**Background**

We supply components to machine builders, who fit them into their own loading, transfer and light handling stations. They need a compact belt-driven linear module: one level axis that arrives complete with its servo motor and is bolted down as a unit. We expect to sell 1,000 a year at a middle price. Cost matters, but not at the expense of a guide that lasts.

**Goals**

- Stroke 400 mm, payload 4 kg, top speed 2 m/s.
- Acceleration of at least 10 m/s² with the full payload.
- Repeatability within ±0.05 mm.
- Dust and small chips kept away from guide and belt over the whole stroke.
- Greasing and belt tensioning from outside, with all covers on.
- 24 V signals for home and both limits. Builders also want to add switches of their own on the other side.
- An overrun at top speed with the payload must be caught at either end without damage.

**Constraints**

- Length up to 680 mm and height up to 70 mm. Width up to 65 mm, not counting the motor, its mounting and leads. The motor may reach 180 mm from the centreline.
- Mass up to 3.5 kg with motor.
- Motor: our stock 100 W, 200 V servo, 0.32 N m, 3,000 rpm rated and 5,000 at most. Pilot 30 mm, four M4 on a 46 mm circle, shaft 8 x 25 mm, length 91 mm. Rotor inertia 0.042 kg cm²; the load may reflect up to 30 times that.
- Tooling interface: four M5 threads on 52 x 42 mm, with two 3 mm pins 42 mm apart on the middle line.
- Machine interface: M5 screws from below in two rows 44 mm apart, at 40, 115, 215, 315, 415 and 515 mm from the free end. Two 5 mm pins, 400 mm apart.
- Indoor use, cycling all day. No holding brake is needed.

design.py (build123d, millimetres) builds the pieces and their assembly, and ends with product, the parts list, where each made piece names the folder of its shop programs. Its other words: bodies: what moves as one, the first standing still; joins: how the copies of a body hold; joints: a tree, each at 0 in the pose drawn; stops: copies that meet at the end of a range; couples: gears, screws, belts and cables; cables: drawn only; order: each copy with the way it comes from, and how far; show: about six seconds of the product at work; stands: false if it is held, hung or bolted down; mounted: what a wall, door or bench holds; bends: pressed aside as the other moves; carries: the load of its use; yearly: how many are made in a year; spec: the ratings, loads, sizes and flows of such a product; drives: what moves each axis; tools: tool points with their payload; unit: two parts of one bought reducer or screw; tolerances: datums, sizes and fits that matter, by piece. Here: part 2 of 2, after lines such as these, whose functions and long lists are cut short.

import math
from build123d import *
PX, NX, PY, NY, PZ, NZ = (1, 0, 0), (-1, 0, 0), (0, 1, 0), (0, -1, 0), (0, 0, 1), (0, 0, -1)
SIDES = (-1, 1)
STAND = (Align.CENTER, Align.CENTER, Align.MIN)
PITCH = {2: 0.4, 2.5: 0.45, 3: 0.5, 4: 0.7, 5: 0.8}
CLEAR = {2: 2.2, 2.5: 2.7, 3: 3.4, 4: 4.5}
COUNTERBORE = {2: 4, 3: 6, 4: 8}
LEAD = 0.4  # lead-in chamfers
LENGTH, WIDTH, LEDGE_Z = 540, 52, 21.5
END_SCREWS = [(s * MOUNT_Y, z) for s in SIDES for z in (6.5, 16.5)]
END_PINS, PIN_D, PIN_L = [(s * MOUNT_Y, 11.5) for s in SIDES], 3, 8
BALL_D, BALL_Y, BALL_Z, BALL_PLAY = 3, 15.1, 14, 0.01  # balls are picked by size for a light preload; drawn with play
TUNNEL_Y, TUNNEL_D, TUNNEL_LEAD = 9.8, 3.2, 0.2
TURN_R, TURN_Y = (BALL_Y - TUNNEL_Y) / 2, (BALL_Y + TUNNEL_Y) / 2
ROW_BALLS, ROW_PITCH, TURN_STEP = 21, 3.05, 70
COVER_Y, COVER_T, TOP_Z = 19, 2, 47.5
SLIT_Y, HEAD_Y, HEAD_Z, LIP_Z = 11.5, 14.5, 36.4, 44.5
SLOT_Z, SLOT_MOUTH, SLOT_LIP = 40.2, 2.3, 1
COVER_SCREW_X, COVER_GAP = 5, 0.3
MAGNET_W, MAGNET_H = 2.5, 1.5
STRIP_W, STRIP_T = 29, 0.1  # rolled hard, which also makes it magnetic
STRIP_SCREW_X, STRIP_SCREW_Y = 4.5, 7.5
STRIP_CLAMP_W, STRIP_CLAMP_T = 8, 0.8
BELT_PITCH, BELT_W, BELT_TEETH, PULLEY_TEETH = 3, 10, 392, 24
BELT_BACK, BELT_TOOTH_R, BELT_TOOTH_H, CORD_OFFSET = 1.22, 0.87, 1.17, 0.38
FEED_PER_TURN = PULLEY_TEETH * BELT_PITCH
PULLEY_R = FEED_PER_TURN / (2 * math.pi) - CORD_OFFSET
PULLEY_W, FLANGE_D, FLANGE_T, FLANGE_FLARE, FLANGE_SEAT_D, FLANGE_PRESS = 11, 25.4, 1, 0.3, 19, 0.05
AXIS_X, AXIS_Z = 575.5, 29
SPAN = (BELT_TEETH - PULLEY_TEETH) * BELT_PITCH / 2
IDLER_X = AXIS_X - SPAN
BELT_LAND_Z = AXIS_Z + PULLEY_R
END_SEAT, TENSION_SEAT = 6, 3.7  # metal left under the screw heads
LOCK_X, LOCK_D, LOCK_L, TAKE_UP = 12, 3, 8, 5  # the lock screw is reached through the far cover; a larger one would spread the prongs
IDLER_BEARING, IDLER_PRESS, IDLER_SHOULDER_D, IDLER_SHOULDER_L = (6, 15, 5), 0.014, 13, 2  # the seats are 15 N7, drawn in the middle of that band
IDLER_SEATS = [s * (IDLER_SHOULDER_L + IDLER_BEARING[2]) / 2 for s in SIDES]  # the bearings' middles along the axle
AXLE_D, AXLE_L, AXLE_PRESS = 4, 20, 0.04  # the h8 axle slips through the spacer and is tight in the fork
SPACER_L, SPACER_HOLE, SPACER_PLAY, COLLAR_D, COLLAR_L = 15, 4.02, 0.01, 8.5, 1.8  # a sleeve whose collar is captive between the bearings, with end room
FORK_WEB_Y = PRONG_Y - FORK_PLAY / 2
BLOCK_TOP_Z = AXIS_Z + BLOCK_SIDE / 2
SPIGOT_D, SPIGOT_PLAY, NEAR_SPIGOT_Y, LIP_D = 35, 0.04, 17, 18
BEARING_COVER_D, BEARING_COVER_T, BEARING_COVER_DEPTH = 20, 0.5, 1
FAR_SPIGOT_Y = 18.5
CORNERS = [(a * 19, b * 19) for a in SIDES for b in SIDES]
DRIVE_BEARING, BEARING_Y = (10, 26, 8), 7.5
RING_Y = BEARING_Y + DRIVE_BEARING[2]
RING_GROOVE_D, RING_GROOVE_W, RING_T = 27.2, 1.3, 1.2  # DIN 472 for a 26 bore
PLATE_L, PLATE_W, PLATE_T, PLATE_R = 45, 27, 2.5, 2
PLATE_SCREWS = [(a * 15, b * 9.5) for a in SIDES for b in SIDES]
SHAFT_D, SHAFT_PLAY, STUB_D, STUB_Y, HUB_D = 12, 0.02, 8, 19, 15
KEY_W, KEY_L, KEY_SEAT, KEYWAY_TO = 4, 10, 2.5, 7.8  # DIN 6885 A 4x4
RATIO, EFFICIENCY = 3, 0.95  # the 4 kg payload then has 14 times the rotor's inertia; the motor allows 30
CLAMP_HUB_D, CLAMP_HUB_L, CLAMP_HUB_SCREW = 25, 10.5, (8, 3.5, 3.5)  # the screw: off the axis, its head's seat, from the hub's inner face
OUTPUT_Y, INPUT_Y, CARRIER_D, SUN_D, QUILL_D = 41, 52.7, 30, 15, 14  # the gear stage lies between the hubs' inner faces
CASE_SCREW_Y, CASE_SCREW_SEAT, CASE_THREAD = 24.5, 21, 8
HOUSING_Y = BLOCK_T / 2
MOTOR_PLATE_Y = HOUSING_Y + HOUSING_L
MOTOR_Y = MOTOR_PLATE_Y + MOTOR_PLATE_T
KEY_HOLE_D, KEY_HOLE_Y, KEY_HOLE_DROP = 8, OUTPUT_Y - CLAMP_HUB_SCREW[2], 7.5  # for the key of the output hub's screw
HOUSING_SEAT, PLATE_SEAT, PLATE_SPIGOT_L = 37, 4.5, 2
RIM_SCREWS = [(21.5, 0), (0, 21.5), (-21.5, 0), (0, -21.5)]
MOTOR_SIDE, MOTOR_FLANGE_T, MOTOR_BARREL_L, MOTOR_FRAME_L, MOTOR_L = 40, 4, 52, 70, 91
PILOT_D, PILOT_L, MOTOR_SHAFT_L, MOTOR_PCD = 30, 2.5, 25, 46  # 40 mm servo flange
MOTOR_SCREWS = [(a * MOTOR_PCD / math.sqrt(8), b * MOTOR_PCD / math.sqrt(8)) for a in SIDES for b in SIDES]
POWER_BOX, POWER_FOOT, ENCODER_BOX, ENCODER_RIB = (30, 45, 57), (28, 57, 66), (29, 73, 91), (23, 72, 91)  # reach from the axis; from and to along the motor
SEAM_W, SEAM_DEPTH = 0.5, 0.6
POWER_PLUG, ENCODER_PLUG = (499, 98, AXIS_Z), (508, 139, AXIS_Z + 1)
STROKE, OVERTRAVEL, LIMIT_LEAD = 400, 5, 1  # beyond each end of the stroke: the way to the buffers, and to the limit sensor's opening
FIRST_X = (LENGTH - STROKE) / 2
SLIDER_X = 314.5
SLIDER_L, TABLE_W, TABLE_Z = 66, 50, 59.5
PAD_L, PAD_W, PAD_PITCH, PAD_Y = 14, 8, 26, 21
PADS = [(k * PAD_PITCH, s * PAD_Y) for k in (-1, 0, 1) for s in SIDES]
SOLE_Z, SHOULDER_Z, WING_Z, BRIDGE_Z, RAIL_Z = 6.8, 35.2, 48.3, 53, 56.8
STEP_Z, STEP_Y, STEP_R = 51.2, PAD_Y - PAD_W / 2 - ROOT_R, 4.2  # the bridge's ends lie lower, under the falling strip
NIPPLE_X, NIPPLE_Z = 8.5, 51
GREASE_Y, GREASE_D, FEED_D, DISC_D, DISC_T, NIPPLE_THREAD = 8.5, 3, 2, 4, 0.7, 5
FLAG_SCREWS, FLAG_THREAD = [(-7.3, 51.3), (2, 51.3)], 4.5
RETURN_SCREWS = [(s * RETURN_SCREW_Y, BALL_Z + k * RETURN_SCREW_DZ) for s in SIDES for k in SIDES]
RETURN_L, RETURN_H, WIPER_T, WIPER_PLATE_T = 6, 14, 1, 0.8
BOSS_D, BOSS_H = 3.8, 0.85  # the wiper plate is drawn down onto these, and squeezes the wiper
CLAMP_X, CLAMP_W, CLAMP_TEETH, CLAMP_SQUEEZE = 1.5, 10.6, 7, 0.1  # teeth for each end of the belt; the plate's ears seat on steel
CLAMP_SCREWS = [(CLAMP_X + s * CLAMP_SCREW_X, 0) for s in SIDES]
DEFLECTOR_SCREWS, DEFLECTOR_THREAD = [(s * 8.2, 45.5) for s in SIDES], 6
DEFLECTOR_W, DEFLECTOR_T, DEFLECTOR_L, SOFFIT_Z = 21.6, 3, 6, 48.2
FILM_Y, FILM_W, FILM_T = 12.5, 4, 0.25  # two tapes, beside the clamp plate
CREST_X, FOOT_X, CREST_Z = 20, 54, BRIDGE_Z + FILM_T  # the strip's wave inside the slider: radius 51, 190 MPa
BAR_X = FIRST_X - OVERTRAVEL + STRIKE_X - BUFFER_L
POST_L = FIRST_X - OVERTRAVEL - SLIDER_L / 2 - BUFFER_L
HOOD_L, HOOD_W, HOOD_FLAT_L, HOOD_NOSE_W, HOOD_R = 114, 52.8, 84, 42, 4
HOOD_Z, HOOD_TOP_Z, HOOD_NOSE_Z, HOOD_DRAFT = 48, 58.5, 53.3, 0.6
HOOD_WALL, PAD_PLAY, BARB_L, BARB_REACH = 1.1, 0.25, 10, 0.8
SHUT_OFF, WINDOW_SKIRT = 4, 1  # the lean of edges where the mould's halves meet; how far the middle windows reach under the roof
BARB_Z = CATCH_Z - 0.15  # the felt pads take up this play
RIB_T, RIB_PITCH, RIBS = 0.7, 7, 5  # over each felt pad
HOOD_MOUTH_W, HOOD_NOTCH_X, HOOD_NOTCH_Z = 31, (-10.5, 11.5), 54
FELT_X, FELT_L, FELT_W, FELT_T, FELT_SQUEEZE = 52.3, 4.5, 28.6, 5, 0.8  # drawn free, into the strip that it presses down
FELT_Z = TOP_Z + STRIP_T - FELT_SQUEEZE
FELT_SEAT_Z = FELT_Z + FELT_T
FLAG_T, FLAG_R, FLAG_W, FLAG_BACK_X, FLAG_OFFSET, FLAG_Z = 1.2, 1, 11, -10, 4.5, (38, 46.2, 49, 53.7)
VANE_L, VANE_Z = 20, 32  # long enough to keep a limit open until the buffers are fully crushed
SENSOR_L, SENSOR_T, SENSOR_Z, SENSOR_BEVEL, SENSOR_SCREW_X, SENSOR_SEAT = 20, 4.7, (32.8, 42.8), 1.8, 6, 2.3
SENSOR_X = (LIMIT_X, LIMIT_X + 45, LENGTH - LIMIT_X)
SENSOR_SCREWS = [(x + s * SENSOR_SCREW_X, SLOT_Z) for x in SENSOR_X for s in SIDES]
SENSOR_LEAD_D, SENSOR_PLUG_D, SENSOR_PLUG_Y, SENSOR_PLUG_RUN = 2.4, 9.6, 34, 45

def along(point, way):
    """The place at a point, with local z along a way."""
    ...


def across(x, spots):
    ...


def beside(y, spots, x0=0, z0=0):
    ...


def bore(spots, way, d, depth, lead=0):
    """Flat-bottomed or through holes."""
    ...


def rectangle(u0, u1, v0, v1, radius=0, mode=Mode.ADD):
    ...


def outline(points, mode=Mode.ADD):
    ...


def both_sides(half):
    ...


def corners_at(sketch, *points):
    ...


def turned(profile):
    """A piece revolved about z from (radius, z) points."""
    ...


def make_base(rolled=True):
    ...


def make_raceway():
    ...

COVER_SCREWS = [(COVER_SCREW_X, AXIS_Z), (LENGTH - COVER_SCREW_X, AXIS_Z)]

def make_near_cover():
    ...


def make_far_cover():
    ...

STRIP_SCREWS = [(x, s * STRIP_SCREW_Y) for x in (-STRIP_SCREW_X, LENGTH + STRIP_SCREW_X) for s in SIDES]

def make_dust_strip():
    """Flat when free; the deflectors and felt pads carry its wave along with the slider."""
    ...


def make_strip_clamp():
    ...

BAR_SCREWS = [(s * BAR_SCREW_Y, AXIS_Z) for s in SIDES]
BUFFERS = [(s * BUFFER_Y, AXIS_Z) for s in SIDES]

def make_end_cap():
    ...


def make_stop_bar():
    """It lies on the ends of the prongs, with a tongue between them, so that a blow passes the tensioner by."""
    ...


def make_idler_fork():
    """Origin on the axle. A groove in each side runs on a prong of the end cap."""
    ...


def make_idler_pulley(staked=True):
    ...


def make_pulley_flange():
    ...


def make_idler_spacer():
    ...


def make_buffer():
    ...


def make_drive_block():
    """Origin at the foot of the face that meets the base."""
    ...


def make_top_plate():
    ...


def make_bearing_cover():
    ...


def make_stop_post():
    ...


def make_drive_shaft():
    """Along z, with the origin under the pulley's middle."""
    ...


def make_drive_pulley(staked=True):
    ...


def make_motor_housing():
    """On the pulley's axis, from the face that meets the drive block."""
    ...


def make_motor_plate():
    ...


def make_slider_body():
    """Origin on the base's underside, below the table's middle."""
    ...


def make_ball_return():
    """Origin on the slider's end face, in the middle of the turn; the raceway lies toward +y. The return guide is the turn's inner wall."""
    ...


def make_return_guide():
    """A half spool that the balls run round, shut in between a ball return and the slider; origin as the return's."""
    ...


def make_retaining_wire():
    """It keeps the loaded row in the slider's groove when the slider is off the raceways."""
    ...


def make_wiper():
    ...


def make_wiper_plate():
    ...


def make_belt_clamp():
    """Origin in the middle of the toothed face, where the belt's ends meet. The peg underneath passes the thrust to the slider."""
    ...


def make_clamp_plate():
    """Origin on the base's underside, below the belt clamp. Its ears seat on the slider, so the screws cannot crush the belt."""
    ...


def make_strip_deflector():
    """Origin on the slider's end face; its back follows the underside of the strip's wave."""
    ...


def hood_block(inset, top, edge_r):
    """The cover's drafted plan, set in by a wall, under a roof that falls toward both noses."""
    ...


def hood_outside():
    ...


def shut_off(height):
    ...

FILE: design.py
def pad_window(side, floor):
    """Under the roof it narrows on its three open sides; the fourth runs out in the cover's wall at the level of the barbs."""
    draft = math.tan(math.radians(HOOD_DRAFT))
    wall = HOOD_W / 2 - HOOD_WALL - (BARB_Z - HOOD_Z) * draft
    plays = [(PAD_PLAY - shut_off(RAIL_Z - floor), floor), (PAD_PLAY, RAIL_Z), (PAD_PLAY + (TABLE_Z - RAIL_Z) * draft, TABLE_Z)]
    with BuildPart() as window:
        with BuildSketch(Plane.XZ):
            outline(both_sides([(PAD_L / 2 + play, z) for play, z in plays]))
        extrude(amount=HOOD_W, both=True)
        with BuildSketch(Plane.YZ):
            outline([(side * (PAD_Y - PAD_W / 2 - play), z) for play, z in plays] + [(side * (wall + (z - BARB_Z) * draft), z) for z in (TABLE_Z, floor)])
        extrude(amount=PAD_L, both=True, mode=Mode.INTERSECT)
    return window.part


def pad_windows():
    """The outer four reach down to the barbs, which the mould forms through them."""
    with BuildPart() as windows:
        for x, y in PADS:
            with Locations((x, 0, 0)):
                add(pad_window(math.copysign(1, y), BARB_Z if x else RAIL_Z - WINDOW_SKIRT))
    return windows.part


def hood_gaps():
    """The strip's mouths, and the notches for the flags and the grease nipples."""
    left, right = HOOD_NOTCH_X
    with BuildPart() as gaps:
        with BuildSketch(Plane.YZ):
            outline(both_sides([(HOOD_MOUTH_W / 2 + shut_off(FELT_SEAT_Z - HOOD_Z), HOOD_Z), (HOOD_MOUTH_W / 2, FELT_SEAT_Z)]))
        extrude(amount=HOOD_L, both=True)
        with BuildSketch(Plane.XZ) as notch:
            lean = shut_off(HOOD_NOTCH_Z - HOOD_Z)
            outline([(left - lean, HOOD_Z), (right + lean, HOOD_Z), (right, HOOD_NOTCH_Z), (left, HOOD_NOTCH_Z)])
            fillet(notch.vertices().group_by(Axis.Y)[-1], 1.2)
        extrude(amount=HOOD_L, both=True)
    return gaps.part


def make_slider_cover():
    seat, skirt = FELT_SEAT_Z, HOOD_W / 2 - HOOD_WALL
    with BuildPart() as hood:
        add(hood_outside())
        add(hood_block(HOOD_WALL, RAIL_Z, 0.3), mode=Mode.SUBTRACT)
        with BuildSketch(*[Plane.XZ.offset((k - RIBS // 2) * RIB_PITCH) for k in range(RIBS)]):
            for s in SIDES:
                outline([(s * x, z) for x, z in ((FELT_X, seat), (HOOD_L / 2 - 0.5, seat), (HOOD_L / 2 - 0.5, seat + 1), (FELT_X - 0.3, seat + 2.2))])
        extrude(amount=RIB_T / 2, both=True)
        add(hood_gaps(), mode=Mode.SUBTRACT)
        for x in (-PAD_PITCH, PAD_PITCH):  # barbs
            with BuildSketch(Plane.YZ.offset(x)):
                for s in SIDES:
                    outline([(s * y, z) for y, z in ((skirt + 0.3, HOOD_Z), (skirt, HOOD_Z), (skirt - BARB_REACH, BARB_Z - 0.3),
                                                     (skirt - BARB_REACH, BARB_Z), (skirt + 0.3, BARB_Z))])
            extrude(amount=BARB_L / 2, both=True)
        add(pad_windows(), mode=Mode.SUBTRACT)
    return hood.part


def make_felt_pad():
    with BuildPart() as pad:
        with BuildSketch():
            RectangleRounded(FELT_L, FELT_W, 0.5)
        extrude(amount=FELT_T)
    return pad.part


def make_sensor_flag():
    """Origin on the slider's near side."""
    tip, step, ear, top = FLAG_Z
    t, out = FLAG_T, -FLAG_OFFSET
    with BuildPart() as flag:
        with BuildSketch(Plane.YZ) as section:
            outline([(0, top), (0, step), (out, step), (out, tip), (out - t, tip), (out - t, step + t), (-t, step + t), (-t, top)])
            fillet(corners_at(section, (0, step), (t - out, step + t)), FLAG_R + t)
            fillet(corners_at(section, (-out, step), (t, step + t)), FLAG_R)
        extrude(amount=FLAG_W / 2, both=True)
        with BuildSketch(Plane.XZ):
            rectangle(FLAG_BACK_X, 0, ear, top, 1)
        extrude(amount=t)
        bore(beside(0, FLAG_SCREWS), NY, CLEAR[2], t)
    return flag.part


def make_limit_flag():
    """Flat, with x along the travel and y up; it hangs on the slider's far side."""
    _, step, _, top = FLAG_Z
    with BuildPart() as flag:
        with BuildSketch():
            rectangle(-VANE_L / 2, VANE_L / 2, VANE_Z, step + FLAG_T, 1)
            rectangle(FLAG_BACK_X, FLAG_W / 2, VANE_Z + 2, top, 1)
            with Locations(*FLAG_SCREWS):
                Circle(CLEAR[2] / 2, mode=Mode.SUBTRACT)
        extrude(amount=FLAG_T)
    return flag.part


# ---------------------------------------------------------------- bought parts

def make_belt():
    """Origin between the pulleys."""
    # The belt is open-ended, and its ends meet on the belt clamp; drawn as one closed band
    half, centre = SPAN / 2, PULLEY_R - BELT_TOOTH_H + BELT_TOOTH_R
    runs = [(k * BELT_PITCH - half, s * centre) for s in SIDES for k in range(round(SPAN / BELT_PITCH) + 1)]
    turns = [k * 2 * math.pi / PULLEY_TEETH for k in range(1, PULLEY_TEETH // 2)]
    wraps = [(s * (half + centre * math.sin(a)), centre * math.cos(a)) for s in SIDES for a in turns]
    with BuildPart() as belt:
        with BuildSketch(Plane.XZ):
            SlotCenterToCenter(SPAN, 2 * (PULLEY_R + BELT_BACK))
            SlotCenterToCenter(SPAN, 2 * PULLEY_R, mode=Mode.SUBTRACT)
            with Locations(*runs, *wraps):
                Circle(BELT_TOOTH_R)
        extrude(amount=BELT_W / 2, both=True)
    return belt.part


def make_motor():
    """Origin in the flange's face; the case runs toward +y and the leads leave toward -x."""
    half, flat = MOTOR_SIDE / 2, 12.2
    with BuildPart() as motor:
        with BuildSketch(Plane.XZ) as frame:
            Rectangle(MOTOR_SIDE, MOTOR_SIDE)
            chamfer(frame.vertices(), 3)
        extrude(amount=-MOTOR_FRAME_L)
        with BuildSketch(Plane.XZ.offset(-MOTOR_FRAME_L)):
            Rectangle(MOTOR_SIDE - 0.6, MOTOR_SIDE - 0.6)
        extrude(amount=MOTOR_FRAME_L - MOTOR_L)
        for start, stop in ((MOTOR_FLANGE_T, MOTOR_BARREL_L), (MOTOR_FRAME_L, MOTOR_L)):
            with BuildSketch(Plane.XZ.offset(-start)):
                for a in SIDES:
                    for b in SIDES:
                        rectangle(a * flat, a * MOTOR_SIDE, b * flat, b * MOTOR_SIDE, 4)
            extrude(amount=start - stop, mode=Mode.SUBTRACT)
        with BuildSketch(Plane.XZ.offset(-MOTOR_FRAME_L)):  # the seam of the encoder cap
            Rectangle(MOTOR_SIDE, MOTOR_SIDE)
            Rectangle(MOTOR_SIDE - 2 * SEAM_DEPTH, MOTOR_SIDE - 2 * SEAM_DEPTH, mode=Mode.SUBTRACT)
        extrude(amount=-SEAM_W, mode=Mode.SUBTRACT)
        for (reach, start, stop), height, bevel in ((POWER_BOX, 18, 2), (POWER_FOOT, 14, 0.5), (ENCODER_BOX, 22, 5), (ENCODER_RIB, 24, 0.5)):
            with BuildSketch() as box:
                rectangle(-reach, 1 - half, start, stop)
                chamfer(box.vertices().group_by(Axis.X)[0], bevel)
            extrude(amount=height / 2, both=True)
        with BuildSketch(Plane.XZ):
            Circle(PILOT_D / 2 - 0.01)
        extrude(amount=PILOT_L)
        chamfer(motor.edges().group_by(Axis.Y)[0], LEAD)
        bore(beside(0, MOTOR_SCREWS), PY, CLEAR[4], MOTOR_L)
        bore([(0, -PILOT_L, 0)], PY, STUB_D + 0.1, PILOT_L + MOTOR_FRAME_L + 10.05)
        bore([(0, 9.95, 0)], PY, 18.1, 38.1)
    return motor.part


def make_motor_rotor():
    r = STUB_D / 2
    return turned([(0, -MOTOR_SHAFT_L), (r - LEAD, -MOTOR_SHAFT_L), (r, LEAD - MOTOR_SHAFT_L), (r, 10), (9, 10), (9, 48), (r, 48),
                   (r, MOTOR_FRAME_L + 10), (0, MOTOR_FRAME_L + 10)])


def lead_plug(poles):
    """A square plug on 4.2 mm pitch; the lead enters at the origin and the pins point toward -x."""
    side, body = poles * 4.2 + 1.4, 14.5
    with BuildPart() as plug:
        with BuildSketch(Plane.YZ):
            RectangleRounded(side, side, 0.5)
        extrude(amount=-body)
        with BuildSketch(Plane.YZ.offset(-body)):
            with GridLocations(4.2, 4.2, poles, poles):
                RectangleRounded(3.6, 3.6, 0.6)
                Circle(1.1, mode=Mode.SUBTRACT)
        extrude(amount=-9)
        with BuildSketch(Plane.XZ):  # the latch, which also keys the plug
            outline([(-3, -side / 2), (-body, -side / 2), (-body, -side / 2 - 1.2), (-5, -side / 2 - 1.2)])
        extrude(amount=1.8, both=True)
    return plug.part


def make_power_plug():
    return lead_plug(2)


def make_encoder_plug():
    return lead_plug(3)


# The reducer's three parts lie along z, which is the product's y. Its teeth, planets, bearings and seals are left out
OUTPUT_HUB = Pos(0, 0, OUTPUT_Y) * Rot(0, 0, 90)
INPUT_HUB = Pos(0, 0, INPUT_Y) * Rot(0, 0, -90) * Rot(0, 180, 0)
HUB_SCREW = (CLAMP_HUB_SCREW[0], CLAMP_HUB_SCREW[1], -CLAMP_HUB_SCREW[2])


def clamp_hub():
    """Origin in its inner face."""
    with BuildPart() as hub:
        with BuildSketch():
            Circle(CLAMP_HUB_D / 2)
            Circle(STUB_D / 2, mode=Mode.SUBTRACT)
            rectangle(0, CLAMP_HUB_D, -0.5, 0.5, mode=Mode.SUBTRACT)
        extrude(amount=-CLAMP_HUB_L)
        bore([HUB_SCREW], PY, COUNTERBORE[3], CLAMP_HUB_D)
        bore([HUB_SCREW], NY, CLEAR[3], HUB_SCREW[1])
        bore([HUB_SCREW], NY, 3, CLAMP_HUB_D)
    return hub.part


def make_reducer_case():
    """With the ring gear. It seats on the drive block's spigot, and has a window for the key."""
    r, quill, hub, ring, sun = (SPIGOT_D - SPIGOT_PLAY) / 2, QUILL_D / 2 + 0.05, CLAMP_HUB_D / 2 + 0.5, CARRIER_D / 2 + 0.05, SUN_D / 2 + 0.05
    start, step, end = FAR_SPIGOT_Y, OUTPUT_Y - CLAMP_HUB_L - 0.1, INPUT_Y - 0.5
    with BuildPart() as case:
        add(turned([(quill, start), (r - LEAD, start), (r, start + LEAD), (r, end), (sun, end), (sun, end - 1), (ring, end - 1),
                    (ring, OUTPUT_Y + 0.5), (hub, OUTPUT_Y + 0.5), (hub, step), (quill, step)]))
        bore([(-r, KEY_HOLE_DROP, KEY_HOLE_Y)], PX, KEY_HOLE_D, r)
        bore([(r, 0, CASE_SCREW_Y)], NX, 4, CASE_THREAD)
    return case.part


def make_reducer_output():
    """The planet carrier with its hollow shaft."""
    r, quill, carrier, sun = STUB_D / 2, QUILL_D / 2, CARRIER_D / 2, SUN_D / 2 + 0.05
    start, floor, end = STUB_Y + 0.5, MOTOR_Y - MOTOR_SHAFT_L - 0.1, INPUT_Y - 1.6
    with BuildPart() as output:
        add(turned([(r + LEAD, start), (quill, start), (quill, OUTPUT_Y - CLAMP_HUB_L), (r, OUTPUT_Y - CLAMP_HUB_L), (r, start + LEAD)]))
        add(OUTPUT_HUB * clamp_hub())
        add(turned([(r, OUTPUT_Y), (quill, OUTPUT_Y), (quill, OUTPUT_Y + 0.6), (carrier, OUTPUT_Y + 0.6), (carrier, end), (sun, end), (sun, floor), (r, floor)]))
    return output.part


def make_reducer_input():
    """The sun wheel, which sits on the motor's shaft."""
    r, start = STUB_D / 2, MOTOR_Y - MOTOR_SHAFT_L
    with BuildPart() as sun:
        add(turned([(r, start), (SUN_D / 2, start), (SUN_D / 2, INPUT_Y), (r, INPUT_Y)]))
        add(INPUT_HUB * clamp_hub())
        bore([(0, 0, INPUT_Y + CLAMP_HUB_L)], NZ, STUB_D, LEAD, LEAD)
    return sun.part


def inner_ring(size, shoulder_d):
    d, _, w = size
    return turned([(d / 2, 0), (shoulder_d / 2, 0), (shoulder_d / 2, w), (d / 2, w)])


def outer_ring(size, shoulder_d):
    # The balls and the recessed seals are drawn as one with this ring
    _, d, w = size
    seal, ring = shoulder_d / 2 + 0.25, 0.43 * d
    return turned([(seal, 0.3), (ring, 0.3), (ring, 0), (d / 2 - 0.3, 0), (d / 2, 0.3), (d / 2, w - 0.3), (d / 2 - 0.3, w), (ring, w), (ring, w - 0.3), (seal, w - 0.3)])


def make_retaining_ring():
    with BuildPart() as ring:
        with BuildSketch():
            Circle(RING_GROOVE_D / 2)
            with Locations((0.5, 0)):
                Circle(11.4, mode=Mode.SUBTRACT)
            with PolarLocations(11.2, 2, -20, 80):
                Circle(2)
                Circle(1, mode=Mode.SUBTRACT)
            rectangle(0, RING_GROOVE_D, -2, 2, mode=Mode.SUBTRACT)
        extrude(amount=RING_T)
    return ring.part


def make_key():
    with BuildPart() as key:
        with BuildSketch(Plane.YZ.offset(SHAFT_D / 2 - KEY_SEAT)):
            SlotOverall(KEY_L, KEY_W, rotation=90)
        extrude(amount=KEY_W)
    return key.part


def make_ball():
    with BuildPart() as ball:
        Sphere(BALL_D / 2)
    return ball.part


def slab(length, width, height):
    with BuildPart() as piece:
        Box(length, width, height, align=STAND)
    return piece.part


def disc(d, height):
    return turned([(0, 0), (d / 2, 0), (d / 2, height), (0, height)])


def dowel(d, length):
    c = d / 10
    return turned([(0, 0), (d / 2 - c, 0), (d / 2, c), (d / 2, length - c), (d / 2 - c, length), (0, length)])


def make_grease_nipple():
    with BuildPart() as nipple:
        add(turned([(0.5, -4), (1.5, -4), (1.5, 1.2), (1, 1.6), (1.4, 2.1), (1, 2.6), (0.5, 2.6)]))
        with BuildSketch():
            RegularPolygon(2, 6, major_radius=False)
            Circle(0.5, mode=Mode.SUBTRACT)
        extrude(amount=1.2)
    return nipple.part


def make_proximity_sensor():
    """Origin on the face that lies on the cover, at the level of the base's underside."""
    screws = [(s * SENSOR_SCREW_X, SLOT_Z) for s in SIDES]
    with BuildPart() as sensor:
        with BuildSketch(Plane.XZ):
            rectangle(-SENSOR_L / 2, SENSOR_L / 2, *SENSOR_Z, 1)
        extrude(amount=-SENSOR_T)
        with BuildSketch(Plane.YZ):
            with Locations((SENSOR_T, SENSOR_Z[1])):
                RegularPolygon(SENSOR_BEVEL, 4)
        extrude(amount=SENSOR_L, both=True, mode=Mode.SUBTRACT)
        bore(beside(0, screws), PY, CLEAR[2], SENSOR_T)
        bore(beside(SENSOR_SEAT, screws), PY, COUNTERBORE[2], SENSOR_T)
    return sensor.part


def make_sensor_plug():
    """M8, keyed by its three pins; the lead enters at the origin."""
    r = SENSOR_PLUG_D / 2
    with BuildPart() as plug:
        add(turned([(0, 0), (2, 0), (3, 7), (r - 0.5, 9), (r - 0.5, 18), (r, 18), (r, 24), (4, 24), (4, 30), (3.2, 30), (3.2, 24), (0, 24)]))
        with Locations(Pos(0, 0, 24)):
            with PolarLocations(1.7, 3, 0, 270):
                Cylinder(0.5, 5, align=STAND)
    return plug.part


def make_slot_nut():
    with BuildPart() as nut:
        with BuildSketch():
            RegularPolygon(2, 6, major_radius=False)
            Circle(1, mode=Mode.SUBTRACT)
        extrude(amount=1.6)
    return nut.part


def screw(d, length, head, socket, deep):
    """The head bears on z = 0 and is given as (radius, z) points; the shank points to -z."""
    tip = 0.12 * d
    with BuildPart() as piece:
        add(turned([(0, -length), (d / 2 - tip, -length), (d / 2, tip - length), *head, (0, head[-1][1])]))
        with BuildSketch(Plane.XY.offset(head[-1][1])):
            RegularPolygon(socket / 2, 6, major_radius=False)
        extrude(amount=-deep, mode=Mode.SUBTRACT)
    return piece.part


def cap_screw(d, length):
    r, socket = {2: (1.9, 1.5), 2.5: (2.25, 2), 3: (2.75, 2.5), 4: (3.5, 3)}[d]
    return screw(d, length, [(d / 2, 0), (r, 0), (r, 0.9 * d), (r - 0.1 * d, d)], socket, d / 2)


def sunk_screw(d, length):
    r, socket, deep = {3: (3.36, 2, 1.1)}[d]
    return screw(d, length, [(d / 2, d / 2 - r), (r, 0)], socket, deep)


def set_screw(d, length):
    return screw(d, length, [(d / 2, 0)], d / 2, 0.78 * d)


def dome_screw(d, length):
    """ISO 7380 button heads, and the ISO 7045 pan head in M2."""
    r, height, crown, socket = {2: (2, 1.6, 1.2, 1.3), 4: (3.8, 2.2, 1.7, 2.5)}[d]
    with BuildPart() as piece:
        add(screw(d, length, [(d / 2, 0), (r, 0), (r, height)], socket, 0.6 * height))
        with BuildSketch(Plane.XZ):
            with BuildLine():
                dome = SagittaArc((r, 0.15 * height), (crown, height), -0.14 * height)
                Polyline(dome @ 1, (r + 1, height), (r + 1, 0.15 * height), dome @ 0)
            make_face()
        revolve(axis=Axis.Z, mode=Mode.SUBTRACT)
    return piece.part


def ball_places():
    """For each circuit: the loaded row, the tunnel's row, the rear turn and the front turn."""
    row = [(k - (ROW_BALLS - 1) / 2) * ROW_PITCH for k in range(ROW_BALLS)]
    turn = [math.radians(k * TURN_STEP) for k in (-1, 0, 1)]
    places = []
    for s in SIDES:
        places += [(x, s * y, BALL_Z) for y in (BALL_Y, TUNNEL_Y) for x in row]
        places += [(e * (SLIDER_L / 2 + TURN_R * math.cos(a)), s * TURN_Y + TURN_R * math.sin(a), BALL_Z) for e in SIDES for a in turn]
    return places


def sensor_lead(x):
    """Points and ways from a sensor's lower edge, under the flag's path and over the ledge, to its plug beside the base."""
    way, y = math.copysign(1, LENGTH / 2 - x), COVER_Y + SENSOR_T / 2
    return [((x, y, SENSOR_Z[0]), NZ), ((x + way * 9, y + 2, LEDGE_Z + 3), (way, 0.5, -0.1)), ((x + way * 24, SENSOR_PLUG_Y - 2, LEDGE_Z - 5), (way, 0.3, -1)),
            ((x + way * SENSOR_PLUG_RUN, SENSOR_PLUG_Y, SENSOR_PLUG_D / 2), (way, 0, 0))]


if __name__ == "__main__":
    slider = Pos(SLIDER_X, 0, 0)
    ends = [slider * Rot(0, 0, 180), slider]
    drive, idler = Location((AXIS_X, 0, AXIS_Z), (-90, 0, 0)), Location((IDLER_X, 0, AXIS_Z), (-90, 0, 0))
    flip = Rot(180, 0, 0)
    returns = [e * Pos(SLIDER_L / 2, s * TURN_Y, BALL_Z) * Rot(90 - 90 * s, 0, 0) for e in ends for s in SIDES]
    wipers = [e * Plane.YZ.offset(SLIDER_L / 2 + RETURN_L).location * Pos(0, BALL_Z) for e in ends]
    drive_seats = [drive * Pos(0, 0, y) for y in (-RING_Y, BEARING_Y)]
    idler_seats = [idler * Pos(0, 0, y - IDLER_BEARING[2] / 2) for y in IDLER_SEATS]
    stack = SLIDER_L / 2 + RETURN_L + BOSS_H + WIPER_PLATE_T

    raceway, strip_clamp, flange, buffer, post = make_raceway(), make_strip_clamp(), make_pulley_flange(), make_buffer(), make_stop_post()
    ball, ball_return, guide, wire = make_ball(), make_ball_return(), make_return_guide(), make_retaining_wire()
    wiper, wiper_plate, deflector, felt = make_wiper(), make_wiper_plate(), make_strip_deflector(), make_felt_pad()
    nipple, sensor, sensor_plug, slot_nut = make_grease_nipple(), make_proximity_sensor(), make_sensor_plug(), make_slot_nut()
    film = slab(2 * CREST_X, FILM_W, FILM_T)
    drive_inner, drive_outer = inner_ring(DRIVE_BEARING, 15.1), outer_ring(DRIVE_BEARING, 15.1)
    idler_inner, idler_outer = inner_ring(IDLER_BEARING, 8.9), outer_ring(IDLER_BEARING, 8.9)
    magnet_strip, pin, sealing_disc = slab(LENGTH - 2 * COVER_GAP, MAGNET_W, MAGNET_H), dowel(PIN_D, PIN_L), disc(DISC_D, DISC_T)
    end_screw, short_screw, long_screw, motor_screw = cap_screw(3, 12), cap_screw(3, 10), cap_screw(4, 45), dome_screw(4, 10)
    return_screw, small_screw, clamp_screw, plate_screw = cap_screw(2, 12), cap_screw(2.5, 8), sunk_screw(3, 8), sunk_screw(3, 6)
    button_screw, flag_screw, sensor_screw = dome_screw(4, 6), dome_screw(2, 4), cap_screw(2, 5)

    assembly = Compound(children=[
        make_base(),  # Base-1
        *[Location((LENGTH / 2, 0, 0), (0, 0, turn)) * raceway for turn in (180, 0)],  # Raceway
        *[along(p, PX) * pin for x in (0, LENGTH) for p in across(x - PIN_L / 2, END_PINS)],  # Locating pin
        make_near_cover(),  # Near cover-1
        make_far_cover(),  # Far cover-1
        *[Pos(LENGTH / 2, s * (SLIT_Y + MAGNET_W / 2), TOP_Z - MAGNET_H) * magnet_strip for s in SIDES],  # Magnet strip
        *[along(p, (0, s, 0)) * button_screw for s in SIDES for p in beside(s * COVER_Y, COVER_SCREWS)],  # Cover screw
        make_dust_strip(),  # Dust strip-1
        *[Pos(x, 0, TOP_Z + STRIP_T) * strip_clamp for x in (-STRIP_SCREW_X, LENGTH + STRIP_SCREW_X)],  # Strip clamp
        *[Pos(x, y, TOP_Z + STRIP_T + STRIP_CLAMP_T) * button_screw for x, y in STRIP_SCREWS],  # Strip screw
        make_end_cap(),  # End cap-1
        *[along(p, w) * end_screw for x, w in ((-END_SEAT, NX), (LENGTH + END_SEAT, PX)) for p in across(x, END_SCREWS)],  # End screw
        Pos(IDLER_X, 0, AXIS_Z) * make_idler_fork(),  # Idler fork-1
        along((-TENSION_SEAT, 0, AXIS_Z), NX) * cap_screw(4, 12),  # Tension screw-1
        along((LOCK_X, FORK_WEB_Y + LOCK_L, AXIS_Z), PY) * set_screw(LOCK_D, LOCK_L),  # Lock screw-1
        idler * Pos(0, 0, -AXLE_L / 2) * dowel(AXLE_D, AXLE_L),  # Idler axle-1
        idler * make_idler_pulley(),  # Idler pulley-1
        *[seat * idler_inner for seat in idler_seats],  # Idler bearing inner
        *[seat * idler_outer for seat in idler_seats],  # Idler bearing outer
        idler * make_idler_spacer(),  # Idler spacer-1
        *[wheel * side * Pos(0, 0, PULLEY_W / 2) * flange for wheel in (idler, drive) for side in (flip, Location())],  # Pulley flange
        Pos(IDLER_X + SPAN / 2, 0, AXIS_Z) * make_belt(),  # Belt-1
        make_stop_bar(),  # Stop bar-1

        *[along(p, PX) * small_screw for p in across(BAR_X, BAR_SCREWS)],  # Bar screw
        *[along(p, w) * buffer for x, w in ((BAR_X, PX), (LENGTH - POST_L, NX)) for p in across(x, BUFFERS)],  # Buffer
        *[along(p, NX) * post for p in across(LENGTH, BUFFERS)],  # Stop post
        Pos(LENGTH, 0, 0) * make_drive_block(),  # Drive block-1
        along((AXIS_X, BEARING_COVER_DEPTH - NEAR_SPIGOT_Y, AXIS_Z), NY) * make_bearing_cover(),  # Bearing cover-1
        Pos(AXIS_X, 0, BLOCK_TOP_Z) * make_top_plate(),  # Top plate-1
        *[Pos(AXIS_X + x, y, BLOCK_TOP_Z + PLATE_T) * plate_screw for x, y in PLATE_SCREWS],  # Top screw
        drive * make_drive_shaft(),  # Drive shaft-1
        drive * make_key(),  # Key-1
        drive * make_drive_pulley(),  # Drive pulley-1
        *[seat * drive_inner for seat in drive_seats],  # Drive bearing inner
        *[seat * drive_outer for seat in drive_seats],  # Drive bearing outer
        drive * Pos(0, 0, RING_Y + 0.05) * make_retaining_ring(),  # Retaining ring-1
        drive * make_reducer_case(),  # Reducer case-1
        drive * make_reducer_output(),  # Reducer output-1
        drive * make_reducer_input(),  # Reducer input-1
        *[drive * hub * along(HUB_SCREW, PY) * short_screw for hub in (OUTPUT_HUB, INPUT_HUB)],  # Coupling screw
        along((AXIS_X + CASE_SCREW_SEAT, CASE_SCREW_Y, AXIS_Z), PX) * cap_screw(4, 10),  # Case screw-1
        Pos(AXIS_X, HOUSING_Y, AXIS_Z) * make_motor_housing(),  # Motor housing-1
        *[along(p, PY) * long_screw for p in beside(HOUSING_Y + HOUSING_SEAT, CORNERS, AXIS_X, AXIS_Z)],  # Housing screw
        Pos(AXIS_X, MOTOR_PLATE_Y, AXIS_Z) * make_motor_plate(),  # Motor plate-1
        *[along(p, PY) * short_screw for p in beside(MOTOR_PLATE_Y + PLATE_SEAT, RIM_SCREWS, AXIS_X, AXIS_Z)],  # Plate screw
        Pos(AXIS_X, MOTOR_Y, AXIS_Z) * make_motor(),  # Motor-1
        drive * Pos(0, 0, MOTOR_Y) * make_motor_rotor(),  # Motor rotor-1
        *[along(p, PY) * motor_screw for p in beside(MOTOR_Y + MOTOR_FLANGE_T, MOTOR_SCREWS, AXIS_X, AXIS_Z)],  # Motor screw
        Pos(POWER_PLUG) * make_power_plug(),  # Power plug-1
        Pos(ENCODER_PLUG) * make_encoder_plug(),  # Encoder plug-1
        slider * make_slider_body(),  # Slider body-1
        *[slider * Pos(p) * ball for p in ball_places()],  # Ball
        *[place * ball_return for place in returns],  # Ball return
        *[place * guide for place in returns],  # Return guide
        *[e * Pos(0, TURN_Y, BALL_Z) * wire for e in ends],  # Retaining wire
        *[place * wiper for place in wipers],  # Wiper
        *[place * Pos(0, 0, BOSS_H) * wiper_plate for place in wipers],  # Wiper plate
        *[e * along(p, PX) * return_screw for e in ends for p in across(stack, RETURN_SCREWS)],  # Return screw
        *[slider * along((NIPPLE_X, s * TABLE_W / 2, NIPPLE_Z), (0, s, 0)) * nipple for s in SIDES],  # Grease nipple
        *[slider * Pos(NIPPLE_X, s * GREASE_Y, BRIDGE_Z - DISC_T) * sealing_disc for s in SIDES],  # Sealing disc
        slider * Pos(CLAMP_X, 0, BELT_LAND_Z) * make_belt_clamp(),  # Belt clamp-1
        slider * Pos(CLAMP_X, 0, 0) * make_clamp_plate(),  # Clamp plate-1
        *[slider * Pos(x, y, STEP_Z) * clamp_screw for x, y in CLAMP_SCREWS],  # Clamp screw
        *[e * Pos(SLIDER_L / 2, 0, 0) * deflector for e in ends],  # Strip deflector
        *[e * along(p, PX) * small_screw for e in ends for p in across(SLIDER_L / 2 + DEFLECTOR_T, DEFLECTOR_SCREWS)],  # Deflector screw
        *[slider * Pos(0, s * FILM_Y, BRIDGE_Z) * film for s in SIDES],  # Sliding film
        slider * make_slider_cover(),  # Slider cover-1
        *[e * Pos(FELT_X + FELT_L / 2, 0, FELT_Z) * felt for e in ends],  # Felt pad
        slider * Pos(0, -TABLE_W / 2, 0) * make_sensor_flag(),  # Sensor flag-1
        slider * Plane.XZ.offset(-TABLE_W / 2 - FLAG_T).location * make_limit_flag(),  # Limit flag-1
        *[slider * along(p, (0, s, 0)) * flag_screw for s in SIDES for p in beside(s * (TABLE_W / 2 + FLAG_T), FLAG_SCREWS)],  # Flag screw
        *[Pos(x, COVER_Y, 0) * sensor for x in SENSOR_X],  # Proximity sensor
        *[along(p, PY) * sensor_screw for p in beside(COVER_Y + SENSOR_SEAT, SENSOR_SCREWS)],  # Sensor screw
        *[Plane.XZ.offset(SLOT_LIP - COVER_Y).location * Pos(x, z) * slot_nut for x, z in SENSOR_SCREWS],  # Slot nut
        *[along(*sensor_lead(x)[-1]) * sensor_plug for x in SENSOR_X],  # Sensor plug
    ])


def made(name, material, finish, **more):
    return {name: {"folder": name.lower().replace(" ", "_"), "material": material, "finish": finish, **more}}


def bought(name, what, **more):
    return {name: {"bought": what, **more}}


def thread(male, d, start, stop):
    return {"male": male, "d": d, "pitch": PITCH[d], "from": start, "to": stop}


def copies(name, *numbers):
    """One number is a count; two are the first and the last copy."""
    first, last = numbers if len(numbers) == 2 else (1, numbers[0])
    return [f"{name}-{k}" for k in range(first, last + 1)]


def put(names, way=None, travel=20, **more):
    names = [names] if isinstance(names, str) else names
    return {"put": names, **({"from": way, "travel": travel} if way else {}), **more}


def from_both(name, count, way, travel=20):
    """The first half of the copies comes from the opposite way."""
    return [put(copies(name, count // 2), [-v for v in way], travel), put(copies(name, count // 2 + 1, count), way, travel)]


def bearing(name, k):
    return [f"{name} bearing inner-{k}", f"{name} bearing outer-{k}"]


def fill_rows(circuit):
    """The greased balls of the loaded row and of the tunnel."""
    first = circuit * BALLS // 2 + 1
    tunnel, turns = first + ROW_BALLS, first + 2 * ROW_BALLS
    return [*[put(copies("Ball", first, tunnel - 1)[k::2], (NY, PY)[circuit], 6) for k in (0, 1)],
            *[put(name, PX, SLIDER_L + 4) for name in copies("Ball", tunnel, turns - 1)]]


def fill_turn(k, circuit, end):
    """Three greased balls go into the open return, and the guide after them."""
    first, way = circuit * BALLS // 2 + 2 * ROW_BALLS + 3 * end + 1, (PX, NX)[end]
    return {"group": f"turn {k}", "steps": [put(f"Ball return-{k}"), put(f"Ball-{first + 1}", way, 8),
                                            put([f"Ball-{first}", f"Ball-{first + 2}"], way, 8), put(f"Return guide-{k}", way, 8)]}


def hub_thread(hub):
    return thread(False, 3, *[[round(v, 3) for v in (hub * Pos(HUB_SCREW[0], y, HUB_SCREW[2])).position] for y in (-0.5, -8.5)])


POWER_LEAD = [["frame", [AXIS_X - 26, MOTOR_Y + POWER_BOX[1], AXIS_Z], [-0.5, -1, 0]], ["frame", [AXIS_X - 41, *POWER_PLUG[1:]], NX], ["frame", POWER_PLUG, NX]]
ALLOY, PROFILE, STAINLESS = "aluminium 6061-T6", "aluminium 6063-T6", "stainless steel 304"
SILVER, CREAM, BLACK = "aluminium", "#dedcd0 paint", "#33393a plastic"
SERVO = "AC servo motor 100 W 200 V, 40 mm frame, 0.32 N m, 3000 rpm rated and 5000 at most, 17-bit absolute encoder"
REDUCER = f"planetary reducer cartridge {RATIO}:1, 35 dia, clamping hubs of bore 8, 3 N m, 6000 rpm, 6 arcmin, sealed and greased"
BALLS = 2 * (2 * ROW_BALLS + 6)
MOTOR_RATED, TORQUE_LIMIT, PAYLOAD_KG = 0.32, 1.5, 4  # the drive's limit, in rated torques, suits the belt; the motor could give 3
THRUST = MOTOR_RATED * RATIO * EFFICIENCY * 2000 * math.pi / FEED_PER_TURN
PRETENSION = 120  # in each run: the peak thrust, so that neither goes slack
TRAVEL = [FIRST_X - OVERTRAVEL - SLIDER_X, FIRST_X + STROKE + OVERTRAVEL - SLIDER_X]
HOME = FIRST_X - SLIDER_X

product = {
    "name": "Belt-driven linear module",
    "yearly": 1000,
    "pieces": {
        **made("Base", PROFILE, "#565b5c anodised aluminium", set=True),
        **made("Raceway", "bearing steel 100Cr6", "steel"),
        **made("Near cover", PROFILE, SILVER),
        **made("Far cover", PROFILE, SILVER),
        **made("Dust strip", "stainless spring steel 301", "stainless steel", flexible=True),
        **made("Strip clamp", STAINLESS, "stainless steel"),
        **made("End cap", ALLOY, CREAM),
        **made("Idler fork", ALLOY, SILVER),
        **made("Idler pulley", ALLOY, SILVER, set=True),
        **made("Idler spacer", "stainless steel 303", "stainless steel"),
        **made("Pulley flange", ALLOY, SILVER),
        **made("Buffer", "TPU", "#c9a23a plastic"),
        **made("Stop bar", "steel C45", "blackened steel"),
        **made("Stop post", ALLOY, SILVER),
        **made("Drive block", ALLOY, SILVER),
        **made("Bearing cover", "aluminium 5052-H32", SILVER),
        **made("Top plate", "aluminium 5052-H32", SILVER),
        **made("Drive shaft", "steel C45", "blackened steel"),
        **made("Drive pulley", ALLOY, SILVER, set=True),
        **made("Motor housing", ALLOY, CREAM),
        **made("Motor plate", ALLOY, SILVER),
        **made("Slider body", "case-hardening steel 16MnCr5", "#eceef0 nickel"),
        **made("Ball return", "acetal (POM)", "#2f5fa8 plastic"),
        **made("Return guide", "acetal (POM)", "#2f5fa8 plastic"),
        **made("Retaining wire", "stainless spring steel 301", "stainless steel", flexible=True),
        **made("Wiper", "rubber NBR", "black rubber"),
        **made("Wiper plate", STAINLESS, "stainless steel"),
        **made("Belt clamp", ALLOY, SILVER),
        **made("Clamp plate", ALLOY, SILVER),
        **made("Strip deflector", "acetal (POM)", "black plastic"),
        **made("Slider cover", "ABS", "#e2e0d4 plastic"),
        **made("Felt pad", "felt", "black felt"),
        **made("Sensor flag", "structural steel S355", "zinc steel"),
        **made("Limit flag", "structural steel S355", "zinc steel"),
        **bought("Motor", SERVO, material="aluminium", finish="#33393a paint", grams=360),
        **bought("Motor rotor", SERVO, material="steel", finish="steel", grams=90),
        **bought("Power plug", "4-pole motor plug, 4.2 mm pitch, 250 V 9 A", material="PA6", finish=BLACK, grams=3),
        **bought("Encoder plug", "9-pole encoder plug, 4.2 mm pitch", material="PA6", finish=BLACK, grams=5),
        **bought("Reducer case", REDUCER, material="steel", finish="steel",
                 threads=[thread(False, 4, [SPIGOT_D / 2, 0, CASE_SCREW_Y], [SPIGOT_D / 2 - CASE_THREAD, 0, CASE_SCREW_Y])]),
        **bought("Reducer output", REDUCER, material="steel", finish="steel", threads=[hub_thread(OUTPUT_HUB)]),
        **bought("Reducer input", REDUCER, material="steel", finish="steel", threads=[hub_thread(INPUT_HUB)]),
        **bought("Belt", "open-ended timing belt HTD 3M, 10 wide, 1176 long, polyurethane with steel cords", material="TPU", finish="black rubber", flexible=True, grams=27),
        **bought("Drive bearing inner", "BEARING 6000"),
        **bought("Drive bearing outer", "BEARING 6000"),
        **bought("Idler bearing inner", "BEARING 696"),
        **bought("Idler bearing outer", "BEARING 696"),
        **bought("Ball", "BALL 3"),
        **bought("Key", "parallel key DIN 6885 A 4x4x10", material="steel", finish="steel"),
        **bought("Retaining ring", "internal circlip DIN 472 26x1.2", material="spring steel", finish="blackened steel", flexible=True),
        **bought("Idler axle", "ISO2338 4x20"),
        **bought("Locating pin", "ISO2338 3x8"),
        **bought("Magnet strip", "bonded ferrite magnet strip 2.5 x 1.5", material="ferrite", finish="#3b3632 plastic", grams=7),
        **bought("Sliding film", "self-adhesive polyester sliding tape 4 x 0.25", material="PET", finish="white plastic"),
        **bought("Grease nipple", "flush-type grease nipple M3", material="brass", finish="brass", threads=[thread(True, 3, [0, 0, 0], [0, 0, -4])]),
        **bought("Sealing disc", "sealing disc DIN 470, 4 mm", material="steel", finish="steel"),
        **bought("Proximity sensor", "flat inductive proximity sensor 24 V, range 2.5 mm, NPN, normally closed, with lead", material="PBT-GF30", finish="black plastic", grams=3),
        **bought("Sensor plug", "M8 plug, 3-pole, 30 V 3 A, moulded on the sensor's lead", material="PA6", finish="black plastic", grams=4),
        **bought("Slot nut", "ISO4032 M2"),
        **bought("End screw", "ISO4762 M3x12"),
        **bought("Plate screw", "ISO4762 M3x10"),
        **bought("Coupling screw", "ISO4762 M3x10"),
        **bought("Case screw", "ISO4762 M4x10"),
        **bought("Bar screw", "ISO4762 M2.5x8"),
        **bought("Housing screw", "ISO4762 M4x45"),
        **bought("Motor screw", "ISO7380 M4x10", finish="blackened steel"),
        **bought("Tension screw", "ISO4762 M4x12"),
        **bought("Return screw", "ISO4762 M2x12"),
        **bought("Deflector screw", "ISO4762 M2.5x8"),
        **bought("Clamp screw", "ISO10642 M3x8"),
        **bought("Top screw", "ISO10642 M3x6", finish="stainless steel"),
        **bought("Cover screw", "ISO7380 M4x6", finish="stainless steel"),
        **bought("Strip screw", "ISO7380 M4x6", finish="stainless steel"),
        **bought("Lock screw", "ISO4026 M3x8"),
        **bought("Flag screw", "ISO7045 M2x4", finish="stainless steel"),
        **bought("Sensor screw", "ISO4762 M2x5", finish="stainless steel"),
    },
    "bodies": {
        "frame": ["Base-1"],
        "slider": ["Slider body-1", "Slider cover-1", *copies("Sliding film", 2), "Sensor flag-1", "Limit flag-1", *copies("Ball", BALLS),
                   *copies("Ball return", 4), *copies("Return guide", 4), *copies("Retaining wire", 2),
                   *copies("Wiper", 2), *copies("Wiper plate", 2), *copies("Return screw", 8),
                   *copies("Grease nipple", 2), *copies("Sealing disc", 2), "Belt clamp-1", "Clamp plate-1", *copies("Clamp screw", 2),
                   *copies("Strip deflector", 2), *copies("Deflector screw", 4), *copies("Felt pad", 2), *copies("Flag screw", 4)],
        "spindle": ["Drive shaft-1", "Key-1", "Drive pulley-1", *copies("Pulley flange", 3, 4), *copies("Drive bearing inner", 2),
                    "Reducer output-1", "Coupling screw-1"],
        "rotor": ["Motor rotor-1", "Reducer input-1", "Coupling screw-2"],
        "idler": ["Idler pulley-1", *copies("Pulley flange", 2), *copies("Idler bearing outer", 2)],
    },
    "joins": [
        *[[name, "Base-1", "crimp"] for name in copies("Raceway", 2)],
        *[[name, "Base-1", "press"] for name in copies("Locating pin", 4)],
        ["Magnet strip-1", "Near cover-1", "glue"], ["Magnet strip-2", "Far cover-1", "glue"],
        ["Idler axle-1", "Idler fork-1", "press"],
        *[[name, "Stop bar-1", "press"] for name in copies("Buffer", 2)],
        *[[name, "Drive block-1", "press"] for name in copies("Stop post", 2)],
        *[[name, post, "press"] for name, post in zip(copies("Buffer", 3, 4), copies("Stop post", 2))],
        ["Bearing cover-1", "Drive block-1", "glue"],
        *[[name, "Idler pulley-1", "press"] for name in copies("Idler bearing outer", 2)],
        *[["Idler pulley-1", name, "stake"] for name in copies("Pulley flange", 2)],
        *[["Drive pulley-1", name, "stake"] for name in copies("Pulley flange", 3, 4)],
        *[[name, "Drive shaft-1", "press"] for name in copies("Drive bearing inner", 2)],
        ["Drive pulley-1", "Drive shaft-1", "glue"],  # retaining compound takes up the key's backlash
        ["Reducer output-1", "Drive shaft-1", "clamp"], ["Reducer input-1", "Motor rotor-1", "clamp"],
        *[[name, "Slider body-1", "glue"] for name in copies("Sealing disc", 2) + copies("Sliding film", 2)],
        ["Slider cover-1", "Slider body-1", "snap"],
        *[[name, "Slider cover-1", "glue"] for name in copies("Felt pad", 2)],
    ],
    "joints": [
        {"name": "travel", "type": "slide", "on": "frame", "moves": "slider", "at": [SLIDER_X, 0, BALL_Z], "axis": PX, "range": TRAVEL},
        {"name": "pulley", "type": "hinge", "on": "frame", "moves": "spindle", "at": [AXIS_X, 0, AXIS_Z], "axis": PY},
        {"name": "motor", "type": "hinge", "on": "frame", "moves": "rotor", "at": [AXIS_X, MOTOR_Y, AXIS_Z], "axis": PY},
        {"name": "idler", "type": "hinge", "on": "frame", "moves": "idler", "at": [IDLER_X, 0, AXIS_Z], "axis": PY},
    ],
    "stops": [{"joint": "travel", "at": end, "between": ["Slider body-1", name]} for end, name in zip(TRAVEL, ("Buffer-1", "Buffer-3"))],
    # The motor turns the pulley through the reducer, and the belt pulls the slider by its clamp; listed from the slider's side
    "couples": [
        {"follows": "pulley", "drive": "travel", "ratio": 360 / FEED_PER_TURN, "between": ["Drive pulley-1", "Belt clamp-1"], "belt": "Belt-1"},
        {"follows": "motor", "drive": "pulley", "ratio": RATIO, "between": ["Reducer input-1", "Reducer output-1"], "unit": True},
        {"follows": "idler", "drive": "pulley", "between": ["Idler pulley-1", "Drive pulley-1"], "belt": "Belt-1"},
    ],
    "bends": [["Dust strip-1", name] for name in ("Slider body-1", "Slider cover-1", "Clamp plate-1", *copies("Strip deflector", 2), *copies("Felt pad", 2),
                                                  *copies("Clamp screw", 2), *copies("Deflector screw", 4))],
    # Top speed is 5000 rpm at the motor. Payload, slider and rotors count as 5.3 kg, with 10 N of drag:
    # rated thrust gives 13 m/s2 and peak thrust 20, and stops them from top speed in 82 mm. For level use only.
    "drives": [{"joint": "travel", "by": ["Motor-1", "Motor rotor-1"], "rated": math.floor(THRUST),
                "peak": math.floor(THRUST * TORQUE_LIMIT), "speed": 2000, "brake": False}],
    "tools": [{"on": "Slider body-1", "at": [SLIDER_X, 0, TABLE_Z], "payload_kg": PAYLOAD_KG}],
    # The servo drive stands in a cabinet of its own, behind a breaker and with its overload trip, and feeds three rails.
    # Motor rail, 200 V three-phase, 1.1 A rated and 3.3 A peak: U, V, W and earth through the 4-pole plug (9 A) and the power lead.
    # Encoder rail, 5 V 0.2 A: supply, battery, serial data and shield through the 9-pole plug and the encoder lead.
    # Sensor rail, 24 V 45 mA: two limit sensors and the home sensor, each through its own three-core lead and M8 plug to an input of the drive.
    # The encoder is absolute, so software limits brake every move inside the stroke. The limit sensors back them up:
    # they stop a jog or homing move, up to 0.4 m/s, before the buffers, and the buffers take anything faster.
    # The near flag and T-slot take the user's slotted switches where the machine wants them on that side.
    # The earth core ends on the motor's frame. Bare spigots, pins and threads bond the body to it, and the base's bare M5 threads to the machine.
    # The short lead from the terminal box into the case belongs to the motor.
    # The slider pinches at both ends, as on any bare axis: the machine that takes the module guards it.
    # The stop button makes a category 1 stop (SS1): its safety relay at once calls the drive's quick stop, 82 mm and 0.08 s from top speed,
    # and opens the two torque-off inputs 0.2 s later. The drive has a 50 W braking resistor.
    # On a power cut, a trip or torque-off, the drive's dynamic brake, a normally closed relay, shorts U, V and W through the power lead:
    # about 55 N, which stops the payload from top speed within 200 mm. A level axis needs no holding brake.
    "cables": [
        {"d": 5, "finish": "black rubber", "through": POWER_LEAD},
        {"d": 1.5, "finish": "green and yellow plastic", "through": POWER_LEAD},  # the earth core, inside that lead's jacket
        {"d": 5, "finish": "black rubber", "through": [
            ["frame", [AXIS_X - ENCODER_BOX[0], MOTOR_Y + 79, AXIS_Z + 4], [-1, -0.6, -0.2]], ["frame", [AXIS_X - 45, *ENCODER_PLUG[1:]], NX], ["frame", ENCODER_PLUG, NX]]},
        {"d": 4.5, "finish": "black rubber", "through": [
            ["frame", [AXIS_X - 24, MOTOR_Y + POWER_BOX[1], AXIS_Z + 6], NY], ["frame", [AXIS_X - MOTOR_SIDE / 2, MOTOR_Y + 14, AXIS_Z + 9], [0.6, -1, 0.3]]]},
        *[{"d": SENSOR_LEAD_D, "finish": "black rubber", "through": [["frame", *point] for point in sensor_lead(x)]} for x in SENSOR_X],
    ],
    # Every screw on the slider, the stop bar and the reducer is set with medium threadlocker.
    # The belt is tensioned, and the reducer's hubs are clamped, from outside: through the end cap, the far cover and the motor housing.
    "order": [
        put("Base-1"),
        put(copies("Raceway", 2), PX, LENGTH + 5),  # then the lips are rolled, and the grooves ground
        *from_both("Locating pin", 4, PX, 10),
        fill_turn(1, 1, 0), fill_turn(2, 0, 0), fill_turn(3, 0, 1), fill_turn(4, 1, 1),
        {"group": "carriage", "steps": [
            put("Slider body-1"), put(copies("Sealing disc", 2), PZ, 10), *from_both("Grease nipple", 2, PY, 10),
            *from_both("Strip deflector", 2, PX, 10), *from_both("Deflector screw", 4, PX),
            put("@turn 1", NX, 10), put("@turn 2", NX, 10), *fill_rows(0), *fill_rows(1), put("@turn 3", PX, 10), put("@turn 4", PX, 10),
            *from_both("Retaining wire", 2, PY, 10),
            *from_both("Wiper", 2, PX, 10), *from_both("Wiper plate", 2, PX, 10), *from_both("Return screw", 8, PX)]},
        put("@carriage", PX, LENGTH - SLIDER_X + 60),
        {"group": "drive wheel", "steps": [put("Drive pulley-1"), put("Pulley flange-3", NY, 8), put("Pulley flange-4", PY, 8)]},
        {"group": "shaft", "steps": [
            put("Drive shaft-1"), put("Key-1", PX, 8), put("@drive wheel", NY, 30), put(bearing("Drive", 1), NY, 15), put(bearing("Drive", 2), PY, 30)]},
        {"group": "drive end", "steps": [
            put("Drive block-1"), put(copies("Stop post", 2), NX), put(copies("Buffer", 3, 4), NX, 10),
            put("@shaft", PY, 45), put("Retaining ring-1", PY, 30), put("Bearing cover-1", NY, 6)]},
        put("@drive end", PX, 45), put(copies("End screw", 5, 8), PX, 70),
        {"group": "idler wheel", "steps": [
            put("Idler pulley-1"), put("Pulley flange-1", NY, 8), put("Pulley flange-2", PY, 8),
            put(bearing("Idler", 1), NY, 10), put("Idler spacer-1", PY, 16), put(bearing("Idler", 2), PY, 10)]},
        {"group": "tensioner", "steps": [put("Idler fork-1"), put("@idler wheel", PX, 25), put("Idler axle-1", NY, 30)]},
        {"group": "stop", "steps": [put("Stop bar-1"), put(copies("Buffer", 2), PX, 10)]},
        {"group": "free end", "steps": [
            put("End cap-1"), put("@tensioner", PX, 45), put("Tension screw-1", NX), put("@stop", PX, 10), put(copies("Bar screw", 2), PX, 25)]},
        put("@free end", NX, 70), put(copies("End screw", 4), NX),
        put("Belt clamp-1", PZ, 30), put("Belt-1", in_place="threaded"), put("Clamp plate-1", PZ, 25), put(copies("Clamp screw", 2), PZ),
        put("Top plate-1", PZ, 10), put(copies("Top screw", 4), PZ, 12), put(copies("Sliding film", 2), PZ, 10),
        {"group": "near side", "steps": [put("Near cover-1"), put("Magnet strip-1", PZ, 6)]},
        {"group": "far side", "steps": [
            put("Far cover-1"), put("Magnet strip-2", PZ, 6), *[put(name, NX, LENGTH) for name in copies("Slot nut", 6)[::-1]],
            put(copies("Proximity sensor", 3), PY, 10), put(copies("Sensor screw", 6), PY, 10)]},
        put("@near side", NY, 30), put("@far side", PY, 30), *from_both("Cover screw", 4, PY, 12), put("Lock screw-1", PY, 12), put(copies("Sensor plug", 3), PY),
        put("Dust strip-1", PZ), put(copies("Strip clamp", 2), PZ, 12), put(copies("Strip screw", 4), PZ, 15),
        {"group": "hood", "steps": [put("Slider cover-1"), put(copies("Felt pad", 2), NZ, 8)]},
        put("@hood", PZ), put("Sensor flag-1", NY, 10), put("Limit flag-1", PY, 10), *from_both("Flag screw", 4, PY, 10),
        put("Motor housing-1", PY, 40), put(copies("Housing screw", 4), PY, 60),
        {"group": "reducer", "steps": [
            put(["Reducer case-1", "Reducer output-1", "Reducer input-1"]), put("Coupling screw-1", NX), put("Coupling screw-2", PX)]},
        put("@reducer", PY, 50), put("Case screw-1", PX),
        put("Motor plate-1", PY, 10), put(copies("Plate screw", 4), PY),
        {"group": "servo", "steps": [put(["Motor-1", "Motor rotor-1"]), put(["Power plug-1", "Encoder plug-1"], NX)]},
        put("@servo", PY, 40),
        *[put(name, path=[[0, 16, 0], [x, 0, z]]) for name, (x, z) in zip(copies("Motor screw", 4), MOTOR_SCREWS)],
    ],
    "show": [
        {"move": {"travel": HOME + STROKE}, "seconds": 1.2},
        {"move": {"travel": HOME}, "seconds": 2},
        {"move": {"travel": HOME + 100}, "seconds": 0.8},
        {"move": {"travel": HOME + 200}, "seconds": 0.8},
        {"move": {"travel": HOME + 300}, "seconds": 0.8},
        {"move": {"travel": 0}, "seconds": 0.7},
    ],
    # The idler's outer rings turn under a standing load, and only their fit keeps them in the pulley.
    "tolerances": {
        "Idler pulley": {"features": [{"at": [0, 0, z], "size": "JS7"} for z in IDLER_SEATS]},
        "Idler spacer": {"features": [{"at": [SPACER_HOLE / 2, 0, 0], "size": "H7"},
                                      *[{"at": [(IDLER_BEARING[0] - SPACER_PLAY) / 2, 0, z], "size": "h6"} for z in IDLER_SEATS]]},
    },
    "stands": False,
    "mounted": ["Base-1"],
    "carries": [{"on": ["Slider body-1"], "newtons": 10 * PAYLOAD_KG}],
    "spec": {
        "grams": 3100,
        "volts": 200,
        "watts": 100,
        "mates": [["Motor plate-1", f"PCD {MOTOR_PCD}"], ["Slider body-1", "M5"], ["Base-1", "M5"]],
        "loads": [{"on": "Idler fork-1", "newtons": 2 * PRETENSION, "way": PX}, {"on": "Drive shaft-1", "newtons": 2 * PRETENSION, "way": NX}],
    },
}
